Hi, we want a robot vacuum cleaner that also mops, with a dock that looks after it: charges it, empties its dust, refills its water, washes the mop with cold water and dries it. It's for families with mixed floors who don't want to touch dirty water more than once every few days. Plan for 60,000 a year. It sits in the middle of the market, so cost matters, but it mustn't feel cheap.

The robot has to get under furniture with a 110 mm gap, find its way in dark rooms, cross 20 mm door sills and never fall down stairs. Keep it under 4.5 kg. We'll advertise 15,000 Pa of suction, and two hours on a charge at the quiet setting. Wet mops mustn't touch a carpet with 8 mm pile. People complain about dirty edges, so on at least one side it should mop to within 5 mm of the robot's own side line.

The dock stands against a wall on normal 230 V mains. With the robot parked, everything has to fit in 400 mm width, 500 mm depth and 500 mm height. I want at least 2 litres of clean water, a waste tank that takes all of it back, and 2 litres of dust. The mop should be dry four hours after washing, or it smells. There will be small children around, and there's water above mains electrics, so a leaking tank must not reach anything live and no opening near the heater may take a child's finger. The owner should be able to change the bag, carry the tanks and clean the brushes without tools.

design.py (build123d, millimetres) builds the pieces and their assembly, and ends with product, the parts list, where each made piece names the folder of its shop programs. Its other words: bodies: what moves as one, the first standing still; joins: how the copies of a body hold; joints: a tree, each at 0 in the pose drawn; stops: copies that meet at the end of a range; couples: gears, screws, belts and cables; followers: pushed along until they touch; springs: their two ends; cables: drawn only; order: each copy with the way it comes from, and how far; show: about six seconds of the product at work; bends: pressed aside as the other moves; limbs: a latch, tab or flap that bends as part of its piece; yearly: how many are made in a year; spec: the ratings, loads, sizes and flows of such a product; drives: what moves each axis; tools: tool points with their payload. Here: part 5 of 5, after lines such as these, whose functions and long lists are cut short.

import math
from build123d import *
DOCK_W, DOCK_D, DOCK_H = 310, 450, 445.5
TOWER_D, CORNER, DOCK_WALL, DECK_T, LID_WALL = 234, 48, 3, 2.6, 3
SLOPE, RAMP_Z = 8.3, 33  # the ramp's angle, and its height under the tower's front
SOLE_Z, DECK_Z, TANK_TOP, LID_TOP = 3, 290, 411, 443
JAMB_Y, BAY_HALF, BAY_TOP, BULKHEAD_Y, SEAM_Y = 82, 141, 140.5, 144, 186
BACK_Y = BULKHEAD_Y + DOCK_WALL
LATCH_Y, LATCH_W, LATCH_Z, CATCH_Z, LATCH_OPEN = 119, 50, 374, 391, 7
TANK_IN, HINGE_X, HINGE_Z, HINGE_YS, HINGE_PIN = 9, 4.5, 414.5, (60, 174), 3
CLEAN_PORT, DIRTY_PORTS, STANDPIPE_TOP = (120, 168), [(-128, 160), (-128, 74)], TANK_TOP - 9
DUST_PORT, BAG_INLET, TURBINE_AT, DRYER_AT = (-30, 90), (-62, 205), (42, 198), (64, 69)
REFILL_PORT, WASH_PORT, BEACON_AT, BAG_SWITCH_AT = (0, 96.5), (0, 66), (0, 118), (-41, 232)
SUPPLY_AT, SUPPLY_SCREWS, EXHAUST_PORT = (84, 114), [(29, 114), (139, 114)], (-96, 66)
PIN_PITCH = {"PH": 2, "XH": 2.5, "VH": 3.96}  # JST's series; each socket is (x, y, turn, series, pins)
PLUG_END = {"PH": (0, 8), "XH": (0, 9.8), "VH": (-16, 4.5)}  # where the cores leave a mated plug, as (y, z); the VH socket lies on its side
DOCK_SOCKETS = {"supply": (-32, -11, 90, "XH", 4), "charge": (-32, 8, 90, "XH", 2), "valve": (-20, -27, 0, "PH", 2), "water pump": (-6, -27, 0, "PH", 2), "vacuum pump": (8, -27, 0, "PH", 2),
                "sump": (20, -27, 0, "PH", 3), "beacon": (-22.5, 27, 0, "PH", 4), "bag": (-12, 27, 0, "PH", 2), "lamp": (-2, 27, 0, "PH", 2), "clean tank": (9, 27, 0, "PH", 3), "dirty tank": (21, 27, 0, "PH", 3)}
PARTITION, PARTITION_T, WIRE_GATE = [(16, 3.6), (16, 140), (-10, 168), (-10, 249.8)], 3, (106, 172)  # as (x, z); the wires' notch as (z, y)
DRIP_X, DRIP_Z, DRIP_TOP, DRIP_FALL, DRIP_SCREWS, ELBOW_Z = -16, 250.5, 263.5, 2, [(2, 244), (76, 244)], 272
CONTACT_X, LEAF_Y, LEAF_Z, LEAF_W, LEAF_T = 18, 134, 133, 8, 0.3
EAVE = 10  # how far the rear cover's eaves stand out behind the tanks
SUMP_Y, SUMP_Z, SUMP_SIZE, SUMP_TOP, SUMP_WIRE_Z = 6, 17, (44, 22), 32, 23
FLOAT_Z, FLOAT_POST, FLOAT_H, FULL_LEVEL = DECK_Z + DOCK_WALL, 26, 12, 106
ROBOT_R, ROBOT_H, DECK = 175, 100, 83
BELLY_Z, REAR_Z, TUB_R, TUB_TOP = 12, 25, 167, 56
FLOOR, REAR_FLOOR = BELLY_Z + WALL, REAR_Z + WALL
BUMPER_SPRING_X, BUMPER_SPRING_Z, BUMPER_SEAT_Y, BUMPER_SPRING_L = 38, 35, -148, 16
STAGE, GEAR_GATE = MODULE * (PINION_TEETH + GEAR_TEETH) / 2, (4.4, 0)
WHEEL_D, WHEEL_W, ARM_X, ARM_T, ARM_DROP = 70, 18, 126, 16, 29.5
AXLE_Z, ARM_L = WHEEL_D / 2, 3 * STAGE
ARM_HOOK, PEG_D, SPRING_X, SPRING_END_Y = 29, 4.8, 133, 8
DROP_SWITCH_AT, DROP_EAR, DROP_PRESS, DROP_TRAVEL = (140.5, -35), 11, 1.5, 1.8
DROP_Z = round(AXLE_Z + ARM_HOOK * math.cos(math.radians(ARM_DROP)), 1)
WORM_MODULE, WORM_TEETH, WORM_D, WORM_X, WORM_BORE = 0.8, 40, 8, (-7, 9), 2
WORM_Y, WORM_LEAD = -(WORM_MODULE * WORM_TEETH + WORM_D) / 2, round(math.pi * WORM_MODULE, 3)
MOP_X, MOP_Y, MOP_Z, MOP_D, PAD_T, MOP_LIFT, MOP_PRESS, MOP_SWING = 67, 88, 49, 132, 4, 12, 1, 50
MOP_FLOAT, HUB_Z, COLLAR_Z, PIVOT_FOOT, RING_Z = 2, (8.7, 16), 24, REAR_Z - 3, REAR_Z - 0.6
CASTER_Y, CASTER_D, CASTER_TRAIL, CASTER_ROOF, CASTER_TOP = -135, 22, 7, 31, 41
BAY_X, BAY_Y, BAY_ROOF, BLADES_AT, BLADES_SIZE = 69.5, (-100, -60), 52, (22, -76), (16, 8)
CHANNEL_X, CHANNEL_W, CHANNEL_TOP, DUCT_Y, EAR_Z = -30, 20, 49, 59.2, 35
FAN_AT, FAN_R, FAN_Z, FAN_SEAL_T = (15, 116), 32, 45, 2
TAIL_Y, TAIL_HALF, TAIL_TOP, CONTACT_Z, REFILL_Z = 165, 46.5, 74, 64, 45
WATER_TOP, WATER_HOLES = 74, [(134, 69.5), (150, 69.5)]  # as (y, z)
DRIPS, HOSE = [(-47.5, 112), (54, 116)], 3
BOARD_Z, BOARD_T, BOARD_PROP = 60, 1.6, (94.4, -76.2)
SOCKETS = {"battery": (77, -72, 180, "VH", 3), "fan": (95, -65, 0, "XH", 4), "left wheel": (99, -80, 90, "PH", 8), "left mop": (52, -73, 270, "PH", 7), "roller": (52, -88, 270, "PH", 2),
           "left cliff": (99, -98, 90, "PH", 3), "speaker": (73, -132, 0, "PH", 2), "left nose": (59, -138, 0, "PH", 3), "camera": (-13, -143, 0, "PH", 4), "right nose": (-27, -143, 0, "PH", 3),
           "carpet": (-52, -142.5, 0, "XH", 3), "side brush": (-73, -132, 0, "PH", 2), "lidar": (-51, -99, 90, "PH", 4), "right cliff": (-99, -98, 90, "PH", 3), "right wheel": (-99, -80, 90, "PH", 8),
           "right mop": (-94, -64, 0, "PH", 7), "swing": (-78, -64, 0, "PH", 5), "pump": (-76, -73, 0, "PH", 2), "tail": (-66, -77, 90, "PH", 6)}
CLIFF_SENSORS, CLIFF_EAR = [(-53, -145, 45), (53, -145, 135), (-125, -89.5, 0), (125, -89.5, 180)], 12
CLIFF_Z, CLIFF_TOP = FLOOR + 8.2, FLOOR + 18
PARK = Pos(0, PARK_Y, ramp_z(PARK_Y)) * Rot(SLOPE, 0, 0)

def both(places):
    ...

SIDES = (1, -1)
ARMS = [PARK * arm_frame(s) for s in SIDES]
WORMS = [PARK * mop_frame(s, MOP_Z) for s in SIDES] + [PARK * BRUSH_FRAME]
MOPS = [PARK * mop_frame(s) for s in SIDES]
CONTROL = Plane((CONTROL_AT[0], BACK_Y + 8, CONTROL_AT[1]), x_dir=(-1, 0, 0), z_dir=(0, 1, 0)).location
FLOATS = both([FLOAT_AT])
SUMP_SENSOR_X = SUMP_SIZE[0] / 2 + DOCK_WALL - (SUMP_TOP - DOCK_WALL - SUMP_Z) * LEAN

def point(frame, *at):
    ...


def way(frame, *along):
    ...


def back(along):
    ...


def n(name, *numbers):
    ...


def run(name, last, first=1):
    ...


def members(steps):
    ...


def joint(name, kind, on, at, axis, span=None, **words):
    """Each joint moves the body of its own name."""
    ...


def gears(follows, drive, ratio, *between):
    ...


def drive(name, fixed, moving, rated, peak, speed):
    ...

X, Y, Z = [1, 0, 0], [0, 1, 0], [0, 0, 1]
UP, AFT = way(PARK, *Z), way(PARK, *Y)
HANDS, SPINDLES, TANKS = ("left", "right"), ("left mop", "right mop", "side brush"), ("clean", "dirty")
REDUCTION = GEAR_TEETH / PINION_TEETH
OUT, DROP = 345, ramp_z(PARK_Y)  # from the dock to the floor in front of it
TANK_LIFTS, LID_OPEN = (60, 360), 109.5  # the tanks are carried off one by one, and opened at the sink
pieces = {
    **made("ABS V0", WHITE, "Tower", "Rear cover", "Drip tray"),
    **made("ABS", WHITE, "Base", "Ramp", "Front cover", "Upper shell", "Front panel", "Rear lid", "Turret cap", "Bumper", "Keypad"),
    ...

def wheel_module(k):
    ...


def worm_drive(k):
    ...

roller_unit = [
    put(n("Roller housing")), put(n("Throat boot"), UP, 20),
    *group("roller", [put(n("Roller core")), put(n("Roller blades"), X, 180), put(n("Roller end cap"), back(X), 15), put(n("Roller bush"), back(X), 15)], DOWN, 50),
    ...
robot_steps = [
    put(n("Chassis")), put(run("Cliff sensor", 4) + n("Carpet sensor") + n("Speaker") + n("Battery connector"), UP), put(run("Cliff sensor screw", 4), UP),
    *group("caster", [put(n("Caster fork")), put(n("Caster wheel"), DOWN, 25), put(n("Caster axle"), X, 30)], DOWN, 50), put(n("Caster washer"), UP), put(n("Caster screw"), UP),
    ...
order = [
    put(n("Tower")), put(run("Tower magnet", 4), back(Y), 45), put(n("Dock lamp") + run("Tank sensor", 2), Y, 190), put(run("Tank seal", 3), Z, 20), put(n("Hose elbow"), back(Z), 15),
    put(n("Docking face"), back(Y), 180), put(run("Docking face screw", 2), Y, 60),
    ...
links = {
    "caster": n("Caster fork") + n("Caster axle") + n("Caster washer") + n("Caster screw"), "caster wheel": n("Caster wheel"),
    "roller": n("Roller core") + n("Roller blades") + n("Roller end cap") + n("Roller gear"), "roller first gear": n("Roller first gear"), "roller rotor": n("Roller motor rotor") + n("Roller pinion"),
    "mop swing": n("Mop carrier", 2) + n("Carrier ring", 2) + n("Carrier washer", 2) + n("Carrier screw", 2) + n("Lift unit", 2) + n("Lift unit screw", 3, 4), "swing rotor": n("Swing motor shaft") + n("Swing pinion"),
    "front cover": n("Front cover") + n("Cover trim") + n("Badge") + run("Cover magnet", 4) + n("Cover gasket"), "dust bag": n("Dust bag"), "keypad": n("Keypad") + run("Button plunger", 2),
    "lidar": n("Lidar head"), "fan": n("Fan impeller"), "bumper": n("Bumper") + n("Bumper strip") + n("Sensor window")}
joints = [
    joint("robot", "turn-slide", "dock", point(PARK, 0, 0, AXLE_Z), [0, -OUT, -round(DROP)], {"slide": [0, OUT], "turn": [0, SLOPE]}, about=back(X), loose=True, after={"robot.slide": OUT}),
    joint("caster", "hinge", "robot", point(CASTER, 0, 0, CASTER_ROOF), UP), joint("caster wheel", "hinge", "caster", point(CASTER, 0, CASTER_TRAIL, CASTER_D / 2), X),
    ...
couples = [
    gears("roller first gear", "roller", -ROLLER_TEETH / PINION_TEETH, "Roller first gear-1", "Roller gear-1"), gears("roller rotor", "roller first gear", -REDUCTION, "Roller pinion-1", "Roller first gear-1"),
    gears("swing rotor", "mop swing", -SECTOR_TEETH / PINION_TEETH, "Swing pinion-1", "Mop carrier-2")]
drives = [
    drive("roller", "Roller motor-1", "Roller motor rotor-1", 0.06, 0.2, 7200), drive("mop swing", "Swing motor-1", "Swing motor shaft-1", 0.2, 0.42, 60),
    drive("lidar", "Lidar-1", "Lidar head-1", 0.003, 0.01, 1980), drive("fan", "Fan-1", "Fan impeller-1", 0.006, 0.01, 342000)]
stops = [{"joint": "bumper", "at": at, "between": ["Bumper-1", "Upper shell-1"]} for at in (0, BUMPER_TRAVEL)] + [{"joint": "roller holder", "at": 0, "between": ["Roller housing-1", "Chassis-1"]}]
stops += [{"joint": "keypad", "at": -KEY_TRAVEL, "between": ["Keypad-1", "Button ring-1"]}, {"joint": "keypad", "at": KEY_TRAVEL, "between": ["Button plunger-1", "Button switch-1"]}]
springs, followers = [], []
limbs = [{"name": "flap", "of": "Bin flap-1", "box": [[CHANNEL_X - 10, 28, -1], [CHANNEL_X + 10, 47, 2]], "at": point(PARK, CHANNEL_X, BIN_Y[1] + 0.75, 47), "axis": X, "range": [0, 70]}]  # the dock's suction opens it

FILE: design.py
joins = [
    # The motor filter hangs on hook-and-loop tape, and the bin flap is stuck along its top edge only
    *([f"{piece}-1", on, "glue"] for piece, on in (
        ("Cover trim", "Front cover-1"), ("Badge", "Front cover-1"), ("Cover gasket", "Front cover-1"), ("Motor filter", "Tower-1"), ("Suction motor seal", "Tower-1"),
        ("Turret disc", "Turret cap-1"), ("Bumper strip", "Bumper-1"), ("Sensor window", "Bumper-1"), ("Docking sensor", "Tail plate-1"), ("Carpet sensor", "Chassis-1"), ("Speaker", "Chassis-1"),
        ("Bin gasket", "Bin-1"), ("Bin flap", "Bin-1"), ("Exhaust foam", "Outlet duct-1"), ("Roller blades", "Roller core-1"), ("Bin lid seal", "Bin lid-1"), ("Filter seal", "Bin filter-1"),
        ("Guard lip", "Roller guard-1"), ("Seam gasket", "Rear cover-1"), ("Sump sensor", "Base-1"), ("Fan seal", "Fan duct-1"), ("Dust port seal", "Dust boot-1"), ("Refill port seal", "Refill boot-1"))),
    ["Fan duct-1", "Chassis-1", "glue"], ["Emptying channel-1", "Chassis-1", "glue"], ["Dust duct-1", "Tower-1", "glue"],  # screwed down on a bead of sealant
    *([f"{piece}-1", "Tower-1", "snap"] for piece in ("Wash nozzle", "Docking beacon", "Bag switch")), ["Outlet valve-1", "Clean tank-1", "snap"],
    # The lamp also has a dab of hot melt behind its flange, and the outlet valve presses with its own sealing ring
    *([f"{piece}-1", on, "press"] for piece, on in (
        ("Dock lamp", "Tower-1"), ("Dust boot", "Tower-1"), ("Refill boot", "Tower-1"), ("Hose elbow", "Tank seal-1"), ("Waste valve", "Dirty tank-1"), ("Air valve", "Dirty tank-1"),
        ("Outlet valve", "Clean tank-1"), ("Caster axle", "Caster fork-1"), ("Roller end cap", "Roller core-1"), ("Roller gear pin", "Roller gearcase-1"), ("Roller pinion", "Roller motor rotor-1"),
        ("Swing pinion", "Swing motor shaft-1"), ("Throat boot", "Roller housing-1"), ("Bin lid seal", "Bin-1"))),
    *([name, on, "glue"] for names, on in ((run("Cover magnet", 4), "Front cover-1"), (run("Tower magnet", 4) + run("Tank sensor", 2), "Tower-1"), (run("Foot", 4), "Base-1"),
                                           (run("Lid magnet", 3), "Rear lid-1"), (run("Shell magnet", 3), "Upper shell-1")) for name in names),
    *([name, "Tower-1", "press"] for name in run("Tank seal", 3)), *([name, "Tail plate-1", "press"] for name in run("Charge contact", 2)),
    *([name, "Main board-1", "solder"] for name in run("Button switch", 2) + run("Bump sensor", 2)),
    *([f"Lid magnet-{k}", f"Shell magnet-{k}", "magnet"] for k in (1, 2, 3)),
    ["Wash tray-1", "Base-1", "rests"], ["Bin-1", "Chassis-1", "rests"],  # these two and the rear lid lift out by hand, but have no joints of their own
    ["Roller guard-1", "Roller housing-1", "snap"], ["Bin lid-1", "Bin-1", "snap"], ["Battery connector-1", "Chassis-1", "snap"], ["Mains inlet-1", "Rear cover-1", "snap"],
    ["Keypad-1", "Button plunger-1", "rests"], ["Keypad-1", "Button plunger-2", "rests"], ["Water tank lid-1", "Water tank-1", "weld"]]  # on a hot plate

for k, hand in enumerate(HANDS, 1):
    frame, arm, case = ARMS[k - 1], f"{hand} arm", f"{hand.title()} wheel arm-1"
    train = [(f"{hand} wheel", f"Output gear-{k}"), (f"{hand} second gear", f"Second gear-{k}"), (f"{hand} first gear", f"First gear-{k}"), (f"{hand} rotor", f"Wheel pinion-{k}")]
    links |= {name: [gear] for name, gear in train}
    links[f"{hand} wheel"] += [f"{piece}-{k}" for piece in ("Wheel rim", "Tyre", "Wheel screw", "Wheel bearing inner ring")]
    links[f"{hand} rotor"] += n("Wheel motor rotor", k)
    links[arm] = [name for name in members(wheel_module(k)) if not any(name in copies for copies in links.values())]
    joints += [joint(arm, "hinge", "robot", point(frame, 0, 0), back(X), [0, ARM_DROP], holds_by="load")]
    joints += [joint(name, "hinge", arm, point(frame, ARM_L - j * STAGE, 0), X) for j, (name, _) in enumerate(train)]
    couples += [gears(fast, slow, -REDUCTION, pinion_on, wheel_on) for (slow, wheel_on), (fast, pinion_on) in zip(train, train[1:])]
    drives += [drive(f"{hand} wheel", f"Wheel motor-{k}", f"Wheel motor rotor-{k}", 0.3, 0.8, 490)]
    stops += [{"joint": arm, "at": at, "between": [case, f"{hand.title()} wheel housing-1"]} for at in (0, ARM_DROP)]
    # The switch's own spring holds its plunger out, and the arm's peg presses it at the end of the drop
    switch, links[f"{hand} drop"] = n("Drop switch", k) + n("Drop plunger", k), n("Drop plunger", k)
    joints += [joint(f"{hand} drop", "slide", "robot", point(PARK, *both([DROP_SWITCH_AT])[k - 1], DROP_Z), AFT, [0, DROP_TRAVEL], holds_by=switch)]
    stops += [{"joint": f"{hand} drop", "at": at, "between": switch} for at in (0, DROP_TRAVEL)]
    followers += [{"joint": f"{hand} drop", "between": [f"Drop plunger-{k}", case], "toward": -1}]
    x, z = SIDES[k - 1] * SPRING_X, AXLE_Z + ARM_HOOK
    springs += [{"copy": f"Wheel spring-{k}", "from": [arm, point(PARK, x, PEG_D / 2 - ARM_L, z)], "to": ["robot", point(PARK, x, SPRING_END_Y, z)]}]
    x, z = SIDES[k - 1] * BUMPER_SPRING_X, BUMPER_SPRING_Z
    springs += [{"copy": f"Bumper spring-{k}", "from": ["robot", point(PARK, x, BUMPER_SEAT_Y, z)], "to": ["bumper", point(PARK, x, BUMPER_SEAT_Y - BUMPER_SPRING_L, z)]}]
    joins += [[name, case, "press"] for name in n("Gear pin", 2 * k - 1, 2 * k) + n("Wheel bearing outer ring", k)]
    joins += [[f"Wheel bearing inner ring-{k}", f"Output gear-{k}", "press"], [f"Wheel pinion-{k}", f"Wheel motor rotor-{k}", "press"], [f"Tyre-{k}", f"Wheel rim-{k}", "glue"]]
    joins += [[f"Carrier ring-{k}", f"Mop carrier-{k}", "press"], [f"Mop pad-{k}", f"Mop disc-{k}", "glue"]]  # the pad peels off a hook-and-loop face for washing

for k, name in enumerate(SPINDLES, 1):
    frame, mop = WORMS[k - 1], k < 3
    base = name + " lift" if mop else "robot"
    links[name] = n("Worm wheel", k) + n("Spindle magnet", k) + n("Stem screw", k) + ([f"Mop {piece}-{k}" for piece in ("stem", "spring", "washer", "screw")] if mop else n("Side brush"))
    links[name + " rotor"] = n("Spindle motor rotor", k) + n("Worm", k) + n("Worm bearing inner ring", k)
    if mop:
        links[base] = [copy for copy in members(worm_drive(k)) if copy not in links[name] + links[name + " rotor"]] + n("Lift carriage", k) + n("Worm case screw", 2 * k - 1, 2 * k)
        joints += [joint(base, "slide", "robot" if k == 1 else "mop swing", point(frame, 0, 0), UP, [-MOP_PRESS, MOP_LIFT])]
        drives += [drive(base, f"Lift unit-{k}", f"Lift carriage-{k}", 8, 15, 8)]
        stops += [{"joint": base, "at": at, "between": [f"Lift carriage-{k}", f"Lift unit-{k}"]} for at in (-MOP_PRESS, MOP_LIFT)]
    joints += [joint(name, "hinge", base, point(frame, 0, 0), UP), joint(name + " rotor", "hinge", base, point(frame, 0, WORM_Y), way(frame, *X))]
    if mop:
        # The disc floats on its stem, and its spring presses the pad down with 3.5 N
        links[name + " float"], (hub, collar) = n("Mop disc", k) + n("Mop pad", k), (point(MOPS[k - 1], 0, 0, z) for z in (HUB_Z[1], COLLAR_Z))
        joints += [joint(name + " float", "slide", name, hub, UP, [-MOP_FLOAT, MOP_FLOAT], holds_by="load")]
        stops += [{"joint": name + " float", "at": at, "between": [f"Mop disc-{k}", f"Mop {piece}-{k}"]} for at, piece in ((-MOP_FLOAT, "washer"), (MOP_FLOAT, "stem"))]
        springs += [{"copy": f"Mop spring-{k}", "from": [name + " float", hub], "to": [name, collar]}]
    couples += [gears(name + " rotor", name, -WORM_TEETH, f"Worm-{k}", f"Worm wheel-{k}")]
    drives += [drive(name, f"Spindle motor-{k}", f"Spindle motor rotor-{k}", *((0.15, 0.4, 1140) if mop else (0.03, 0.2, 1200)))]
    joins += [[f"{piece}-{k}", f"Spindle motor rotor-{k}", "press"] for piece in ("Worm", "Worm bearing inner ring")]
    joins += [[f"Spindle magnet-{k}", f"Worm wheel-{k}", "press"], [f"Stem screw-{k}", f"Spindle magnet-{k}", "magnet"]]

for k, name in enumerate(TANKS, 1):
    side, tank, lid = SIDES[k - 1], f"{name.title()} tank-1", f"{name.title()} tank lid-1"
    keeper = n("Float washer", k) + n("Float screw", k)
    links[name + " float"] = n(name.title() + " float")
    links[name + " lid"] = [lid, f"{name.title()} lid gasket-1", f"Grip plate-{k}", *run("Grip washer", 4 * k, 4 * k - 3), *run("Grip screw", 4 * k, 4 * k - 3)]
    links[name + " tank"] = [tank, *n("Hinge pin", 2 * k - 1, 2 * k), *keeper, *(n("Outlet valve") if side > 0 else n("Waste valve") + n("Air valve"))]
    joints += [joint(name + " tank", "slide", "dock", [side * 80, TOWER_D / 2, DECK_Z], Z, [0, TANK_LIFTS[k - 1]], loose=True),
               joint(name + " lid", "hinge", name + " tank", [side * HINGE_X, TOWER_D / 2, HINGE_Z], [0, -side, 0], [0, LID_OPEN], holds_by="hand", after={name + " latch": LATCH_OPEN}),
               joint(name + " float", "slide", name + " tank", [*FLOATS[k - 1], FLOAT_Z], Z, [0, FLOAT_POST - FLOAT_H], holds_by="load")]
    limbs += [{"name": name + " latch", "of": lid, "box": [[min(side * 151, side * 160), LATCH_Y - LATCH_W / 2 - 1, LATCH_Z - 1], [max(side * 151, side * 160), LATCH_Y + LATCH_W / 2 + 1, TANK_TOP - 0.5]],
               "at": [side * (DOCK_W / 2 - 0.6), LATCH_Y, TANK_TOP - 0.5], "axis": [0, -side, 0], "range": [0, LATCH_OPEN]}]
    stops += [{"joint": name + " lid", "at": at, "between": [lid, tank]} for at in (0, LID_OPEN)]
    joins += [[f"{name.title()} lid gasket-1", lid, "glue"], *([pin, tank, "press"] for pin in n("Hinge pin", 2 * k - 1, 2 * k))]

links["roller holder"] = [name for name in members(roller_unit) if not any(name in copies for copies in links.values())]
links["robot"] = [name for name in members(robot_steps) if not any(name in copies for copies in links.values())]


# ---- Wires and hoses ----
CORES, MAINS = ("red", "black", "yellow", "white", "green", "blue"), ("brown", "blue")


def course(stops, body, aside=0, held=0):
    """Through stops: a point, or (point, heading), or (point, heading, another body); aside shifts all but the held first ones sideways."""
    stops = [(stop, None, body) if len(stop) == 3 and not isinstance(stop[0], tuple) else (*stop, body)[:3] for stop in stops]
    frame, points, through, last = Location() if body == "dock" else PARK, [Vector(stop[0]) for stop in stops], [], None
    for k, (at, (_, heading, on)) in enumerate(zip(points, stops)):
        heading = Vector(heading or sum(((b - a) / (b - a).length ** 2 for a, b in ((points[k - 1], at), (at, points[k + 1]))), Vector())).normalized()
        across = across - (last + heading) * (across.dot(heading) / (1 + last.dot(heading))) if last else heading.cross(Vector(Y if abs(heading.Z) > 0.7 else Z)).normalized()
        through.append([on, point(frame, *(at + across * aside * (k >= held))), way(frame, *heading)])
        last = heading
    return through


def mains(d, *stops):
    return [{"d": d, "finish": colour + " plastic", "through": course(stops, "dock", side * d / 2)} for colour, side in zip(MAINS, SIDES)]


def loom(d, socket, pins, *stops, first=0):
    """Cores that leave their pins of a board's socket through its plug, and run on side by side."""
    board, body = (Pos(0, 0, BOARD_Z), "robot") if socket in SOCKETS else (CONTROL, "dock")
    x, y, turn, series, count = (SOCKETS | DOCK_SOCKETS)[socket]
    seat, (ahead, above) = board * Pos(x, y, BOARD_T) * Rot(0, 0, turn), PLUG_END[series]
    course_in_plug = ((0, 0, way(seat, 0, ahead, above)), (ahead, above, way(seat, *(back(Y) if ahead else Z))))
    plug = lambda pin: [(tuple(point(seat, (pin - (count + 1) / 2) * PIN_PITCH[series], y, z)), heading) for y, z, heading in course_in_plug]
    row = sorted(pins, reverse=(turn < 180) == (body == "robot"))
    return [{"d": d, "finish": colour + " plastic", "through": course([*plug(pin), *stops], body, (row.index(pin) - (len(pins) - 1) / 2) * d, 2)} for pin, colour in zip(pins, CORES[first:])]


def hose(d, *stops, body="robot"):
    return {"d": d, "finish": "white rubber", "through": course(stops, body)}


# Robot rails: battery 14.4 V through its protection board, its blade connector and a 10 A fuse (6.4 A at the rated loads). From it 5 V 2 A for the small motors (TPS54202).
#   The logic has its own 5 V 2 A (TPS54202) and 3.3 V 0.8 A (AMS1117), fed through diodes by the pack or the tail contacts: the dock wakes a flat robot, and the first key switches it on and off.
#   Charging: 20 V from the tail contacts, by socket "tail", through a step-down stage with a shunt: 1.3 A, then 16.8 V.
#   Wheel motors, 14.4 V, limited to 1.6 A: a DRV8870 each; their encoders and drop switches go to the STM32; sockets "left wheel" and "right wheel".
#   Fan, 14.4 V 3 A: its own driver, with PWM and speed lines, socket "fan". Roller, side brush and mop motors, 14.4 V: a low-side MOSFET and a shunt each, by which the STM32 stops them at 2 A;
#   sockets "roller", "side brush", "left mop" and "right mop". Lifts and swing, 5 V 0.6 A: a DRV8837 and a potentiometer each, the mops' sockets and "swing". Dosing pump, 5 V: a MOSFET, "pump".
#   Lidar and camera, 5 V, go to the Linux module, as does the gyro. Carpet sensor on 5 V; four cliff sensors, two bump sensors and the docking transceiver on 3.3 V; each has its socket or sits on the board.
#   There are no brakes: the lead screws lock themselves. Either button, a drop switch or a cliff sensor stops the drives.
# Dock rails: mains from the inlet to the supply and its 6.3 A fuse, all behind the partition and under the drip tray; its relays switch the suction motor (4.4 A) and the dryer (0.3 A);
#   20 V 2 A to the control board, with 5 V and 3.3 V made there. Water pump, vacuum pump and valve, 20 V: a MOSFET each. The contacts get only test pulses until their shunt finds the robot.
#   The robot steers by the beacon's two beams, and asks through it for washing, filling, emptying and drying. The sump sensor stops the water pump if the tray does not drain.
# Water: clean tank, pump, valve, then the wash nozzle or the robot's tank, whose dosing pump drips onto both pads. The vacuum pump empties the dirty tank of air
#   and blows into the bay, and so draws the sump up its hose; the tall float stops it 7 mm under the standpipes.
# Plugs, hose tails and the adhesive round each hose in its hole are not drawn
cables = [
    *loom(1.8, "battery", [1, 3, 2], (61, -31, 71), (33, -42, 63), ((BLADES_AT[0], BLADES_AT[1] + 5.5, BAY_ROOF + 4.5), back(Y))),
    *loom(1.4, "fan", [1, 2, 3, 4], (96, -30, 76), (92, 16, 76), (86, 41, 73), (55, 70, 73), ((15, 98, 74), Y)),
    *loom(1.2, "roller", [1, 2], (43, -65, 75), ((55, -40, 52), X, "roller holder")),
    *loom(1.2, "side brush", [1, 2], (-39, -102, 60), ((-44, -118, 39.5), back(X))),
    *loom(0.7, "left wheel", [8, 7, 4, 5, 6, 3], (81, -55, 73), ((88.5, -53, 35), X, "left arm")),
    *loom(0.7, "right wheel", [8, 7, 4, 5, 6, 3], (-81, -64, 75), ((-88.5, -53, 35), back(X), "right arm")),
    *loom(1, "left wheel", [1, 2], (126, -62, 75), (145, -51, 70), ((DROP_SWITCH_AT[0] + 3, DROP_SWITCH_AT[1], DROP_Z), back(X))),
    *loom(1, "right wheel", [1, 2], (-121, -66, 74), (-145, -61, 58), ((-DROP_SWITCH_AT[0] - 3, DROP_SWITCH_AT[1], DROP_Z), X)),
    *loom(1.2, "left mop", [7, 6], (54, -55, 76), (66, -33, 69), (100, 31, 69), ((112, 47, 70), (1, 1, 0)), ((128, 62, 59), (0, 2, -1), "left mop lift"), ((115, 68, 53.5), back(X), "left mop lift")),
    *loom(1.2, "right mop", [7, 6], (-91, -35, 76), ((-86, 6, 62), Y), ((-87, 40, 53.5), Y, "right mop lift")),
    *loom(0.7, "left mop", [1, 2, 3, 4, 5], (47, -54, 75), (62, -22, 72), ((74, 37.5, 71), Y)),
    *loom(0.7, "right mop", [1, 2, 3, 4, 5], (-95, -17, 73), ((-98, 44, 76), (-1, 2, 0)), ((-109.7, 76, 73), (-1, 2, 0), "mop swing")),
    *loom(0.6, "swing", [1, 2, 3, 4, 5], (-77, -64, 74), (-65, -49, 74), ((-74, 26, 65), Y)),
    *loom(1, "pump", [1, 2], (-77, -54, 78), (-77, -45, 75), (-76, -27, 70), (-75, 24, 73), (-58, 110, 77), (-45, 133, 77), (-37, 135, 74), ((-30, 127, 70), back(Y))),
    *loom(0.6, "lidar", [1, 2, 3, 4], (-56, -90, 76), ((-55.2, -76.2, 73), (1, 1, 0))),
    *loom(0.6, "camera", [1, 2, 3, 4], (-40, -145, 71), ((-35.5, -156, 63), X)),
    *loom(1, "speaker", [1, 2], (90, -121, 75), (98, -119, 70), ((95, -104, 20), back(Z))),
    *loom(0.7, "carpet", [1, 2, 3], (-35, -148, 76), (-38, -152, 54), (-60, -142, 33), ((-58, -126, 19), (0, 1, -1))),
    *loom(0.7, "left cliff", [1, 2, 3], (118, -89, 77), ((*CLIFF_SENSORS[3][:2], CLIFF_TOP), back(Z))),
    *loom(0.7, "right cliff", [1, 2, 3], (-116, -89, 77), ((*CLIFF_SENSORS[2][:2], CLIFF_TOP), back(Z))),
    *loom(0.7, "left nose", [1, 2, 3], (39, -148, 73), ((*CLIFF_SENSORS[1][:2], CLIFF_TOP), back(Z))),
    *loom(0.7, "right nose", [1, 2, 3], (-36, -146, 75), (-48, -151, 64), ((*CLIFF_SENSORS[0][:2], CLIFF_TOP), back(Z))),
    *loom(0.7, "tail", [3, 5, 4, 6], (-62, -45, 71), (-70, 8, 73), (-64, 55, 63), (-48, 77, 55), (-38, 123, 74), ((0, 158, 66), Y)),
    *loom(1.4, "tail", [1], (-66, -33, 68), (-66, 26, 65), (-64, 53, 67), (-25, 102, 54), (-15, 123, 69), ((CONTACT_X, TAIL_Y - 8, CONTACT_Z), Y)),
    *loom(1.4, "tail", [2], (-69, -64, 75), (-70, -57, 73), (-73, 21, 72), (-72, 44, 72), (-62, 89, 72), (-32, 134, 68), (-26, 140, 66), ((-CONTACT_X, TAIL_Y - 8, CONTACT_Z), Y), first=1),
    hose(HOSE, ((0, TAIL_Y - 1, REFILL_Z), back(Y)), ((0, TAIL_Y - 6, REFILL_Z), back(Y)), ((-15, 144.5, 53), (-1, -0.15, 0.6)), ((-44, *WATER_HOLES[1]), back(X)), ((-46, *WATER_HOLES[1]), back(X))),
    hose(HOSE, ((-61, WATER_HOLES[0][0], REAR_FLOOR + 3), Z), ((-61, WATER_HOLES[0][0], 54.5), Z), ((-46, *WATER_HOLES[0]), X), ((-44, *WATER_HOLES[0]), X), (-14, 140, 74), ((-21, 99, 70), back(X))),
    hose(HOSE, ((-39, 93, 68), (-2, 1, 0)), (-50, 110, 50), ((*DRIPS[0], REAR_FLOOR + 5), back(Z)), ((*DRIPS[0], REAR_Z), back(Z))),

    hose(HOSE, ((-21, 90, 70), (2, -1, 0)), (37, 97, 68), (44, 102, 66), ((*DRIPS[1], REAR_FLOOR + 5), back(Z)), ((*DRIPS[1], REAR_Z), back(Z))),
    *mains(2.2, ((88, 210, 24), back(Y)), (104, 195, 59), ((122, 185, 100), back(Y))),
    *mains(2.2, ((110, 185, 126), Y), ((75, 205, 198), back(X))),
    *mains(1.8, ((100, 185, 100), Y), (94, 218, 88), ((88, 181, 76), back(Y))),
    *loom(0.9, "supply", [4, 3, 1, 2], (-51, 186, 98), ((PARTITION[0][0], 164, WIRE_GATE[0]), X), ((SUPPLY_AT[0] - 50, 164, WIRE_GATE[0]), X)),
    *loom(1.2, "valve", [1, 2], (-75, 181, 71), ((-30, 180, 45.2), (1, 0, -2))),
    *loom(1.2, "water pump", [1, 2], ((-68, 178, 49.5), back(Z))),
    *loom(1.2, "vacuum pump", [1, 2], ((-108, 176, 50), back(Z))),
    *loom(0.7, "beacon", [1, 3, 2, 4], (-57, 186, 126), ((0, 153, 118), back(Y))),
    *loom(1, "bag", [1, 2], (-56, 184, 190), ((BAG_SWITCH_AT[0], BACK_Y + 6, BAG_SWITCH_AT[1]), back(Y))),
    *loom(1, "lamp", [1, 2], (-78, 164, 219), (-21, 144, 261), (-11, 115, 266), ((0, 10.2, 270), back(Y))),
    *loom(0.7, "clean tank", [1, 2, 3], (-108, 170, 129), (-50, 181, 210), (-21, 172, 249), (61, 155, 274), ((112, 121, 285), back(Y))),
    *loom(0.7, "dirty tank", [1, 2, 3], (-123, 179, 161), (-120, 152, 242), ((-112, 121, 285), back(Y))),
    *loom(0.7, "sump", [1, 2, 3], (-139, 188, 55), (-116, 186, 22), (-46, 176, 19), (-17, 167, 23), ((0, BACK_Y, SUMP_WIRE_Z), back(Y)), ((0, BULKHEAD_Y - 8, SUMP_WIRE_Z), back(Y)), (19, 51, 21), ((SUMP_SENSOR_X + 1.5, SUMP_Y + 5, SUMP_Z), back(Y))),
    *loom(1.4, "charge", [2], (-66, 176, 116), ((CONTACT_X / 2, BACK_Y, LEAF_Z), back(Y)), ((CONTACT_X / 2, BULKHEAD_Y - 2, LEAF_Z), back(Y)), ((CONTACT_X - 3.9, LEAF_Y + 0.5, LEAF_Z), (1, -1, 0))),
    *loom(1.4, "charge", [1], (-58, 185, 117), ((-CONTACT_X / 2, BACK_Y, LEAF_Z), back(Y)), ((-CONTACT_X / 2, BULKHEAD_Y - 2, LEAF_Z), back(Y)), ((3.9 - CONTACT_X, LEAF_Y + 0.5, LEAF_Z), (-1, -1, 0)), first=1),
    hose(8, ((0, SUMP_Y + 25, SUMP_Z), Y), ((0, BACK_Y + 1, SUMP_Z), Y), (-2, 168, 24), (-13, 182, 44), (-22, 184, 57), (-35, 183, 76), (-86, 169, 165), (-118, 162, 232), ((*DIRTY_PORTS[0], DECK_Z - 13), Z), ((*DIRTY_PORTS[0], DECK_Z), Z), body="dock"),
    hose(8, ((*DIRTY_PORTS[1], DECK_Z), back(Z)), ((*DIRTY_PORTS[1], DECK_Z - 13), back(Z)), (-121, 126, 195), (-115, 162, 149), ((-108, 192, 50), back(Z)), body="dock"),
    hose(8, ((CLEAN_PORT[0] - 16, CLEAN_PORT[1], ELBOW_Z), back(X)), (0, 190, 272), (-45, 200, 225), (-62, 200, 130), ((-68, 194, 49.5), back(Z)), body="dock"),
    hose(4, ((-112, 207, 28), Y), ((-105, 226, 47), (0.4, 0, 1)), ((-97, 207, 66), back(Y)), ((EXHAUST_PORT[0], BACK_Y + 1, EXHAUST_PORT[1]), back(Y)), ((EXHAUST_PORT[0], BULKHEAD_Y - 2, EXHAUST_PORT[1]), back(Y)), body="dock"),
    hose(4, ((-68, 203, 36), Y), ((-48, 224, 36), X), ((-28, 204, 36), back(Y)), ((-28, 187, 36), back(Y)), body="dock"),
    hose(4, ((-21, 187, 39), Y), (-2, 209, 64), (1, 206, 68), ((0, 155, 66), back(Y)), body="dock"),
    hose(4, ((-26, 176, 46), Z), (0, 156, 95), ((REFILL_PORT[0], BACK_Y + 1, REFILL_PORT[1]), back(Y)), ((REFILL_PORT[0], BULKHEAD_Y - 6, REFILL_PORT[1]), back(Y)), body="dock")]


def turning(seconds, driven, **moves):
    return {"move": {**{name: round(rate * driven) for name, rate in (("left mop", 360), ("right mop", -360), ("side brush", 420), ("roller", 720), ("lidar", 540), ("fan", 900))},
                     **{name.replace("__", ".").replace("_", " "): value for name, value in moves.items()}}, "seconds": seconds, "steady": True}


ROLLED = round(math.degrees(OUT / AXLE_Z))
product = {
    "name": "Robot vacuum and mop with wash dock",
    "yearly": 60000,
    "pieces": pieces,
    "bodies": {"dock": ["Tower-1"], **links},
    "joins": joins,
    "joints": joints,
    "stops": stops,
    "couples": couples,
    "followers": followers,
    "limbs": limbs,
    "bends": [["Throat boot-1", "Bin-1"], ["Contact leaf-1", "Charge contact-1"], ["Contact leaf-2", "Charge contact-2"], ["Side brush-1", "Roller blades-1"]],
    "springs": springs,
    "drives": drives,
    "tools": [{"on": f"Mop pad-{k}", "at": point(frame, 0, 0), "payload_kg": 0.05} for k, frame in enumerate(MOPS, 1)],  # the water in a pad
    "cables": cables,
    "order": order,
    "show": [
        {"move": {"left mop": 360, "right mop": -360}, "seconds": 0.8},
        {"move": {"left mop lift": MOP_LIFT, "right mop lift": MOP_LIFT, "left mop float": -MOP_FLOAT, "right mop float": -MOP_FLOAT}, "seconds": 0.5},
        {"move": {"robot.slide": OUT, "robot.turn": SLOPE, "left wheel": ROLLED, "right wheel": ROLLED, "caster wheel": round(ROLLED * WHEEL_D / CASTER_D), "lidar": 540}, "seconds": 2},
        turning(1.2, 1.5, left_mop_lift=0, right_mop_lift=0, left_mop_float=0, right_mop_float=0, mop_swing=MOP_SWING),
        turning(1.3, 3)],
    "spec": {"size": [2 * ROBOT_R, DOCK_D + EAVE, DOCK_H], "grams": 9800, "volts": 230, "watts": 1100,  # robot 3800 g, dock 6000 g
             "flows": [{"of": "air", "bar": 0.15, "bore": 8, "in": point(PARK, 0, -6, 42), "out": point(PARK, 0, 30, 50)},  # roller to bin
                       {"of": "air", "bar": 0.15, "bore": 8, "in": point(PARK, FAN_AT[0], 66, 53), "out": point(PARK, 100, 128, 54)},  # filter, through the fan, to the outlet
                       {"of": "air", "bar": 0.2, "bore": 16, "in": point(PARK, CHANNEL_X, 70, 38), "out": [BAG_INLET[0], BULKHEAD_Y - 8, BAG_INLET[1]]}]},  # flap to bag
}
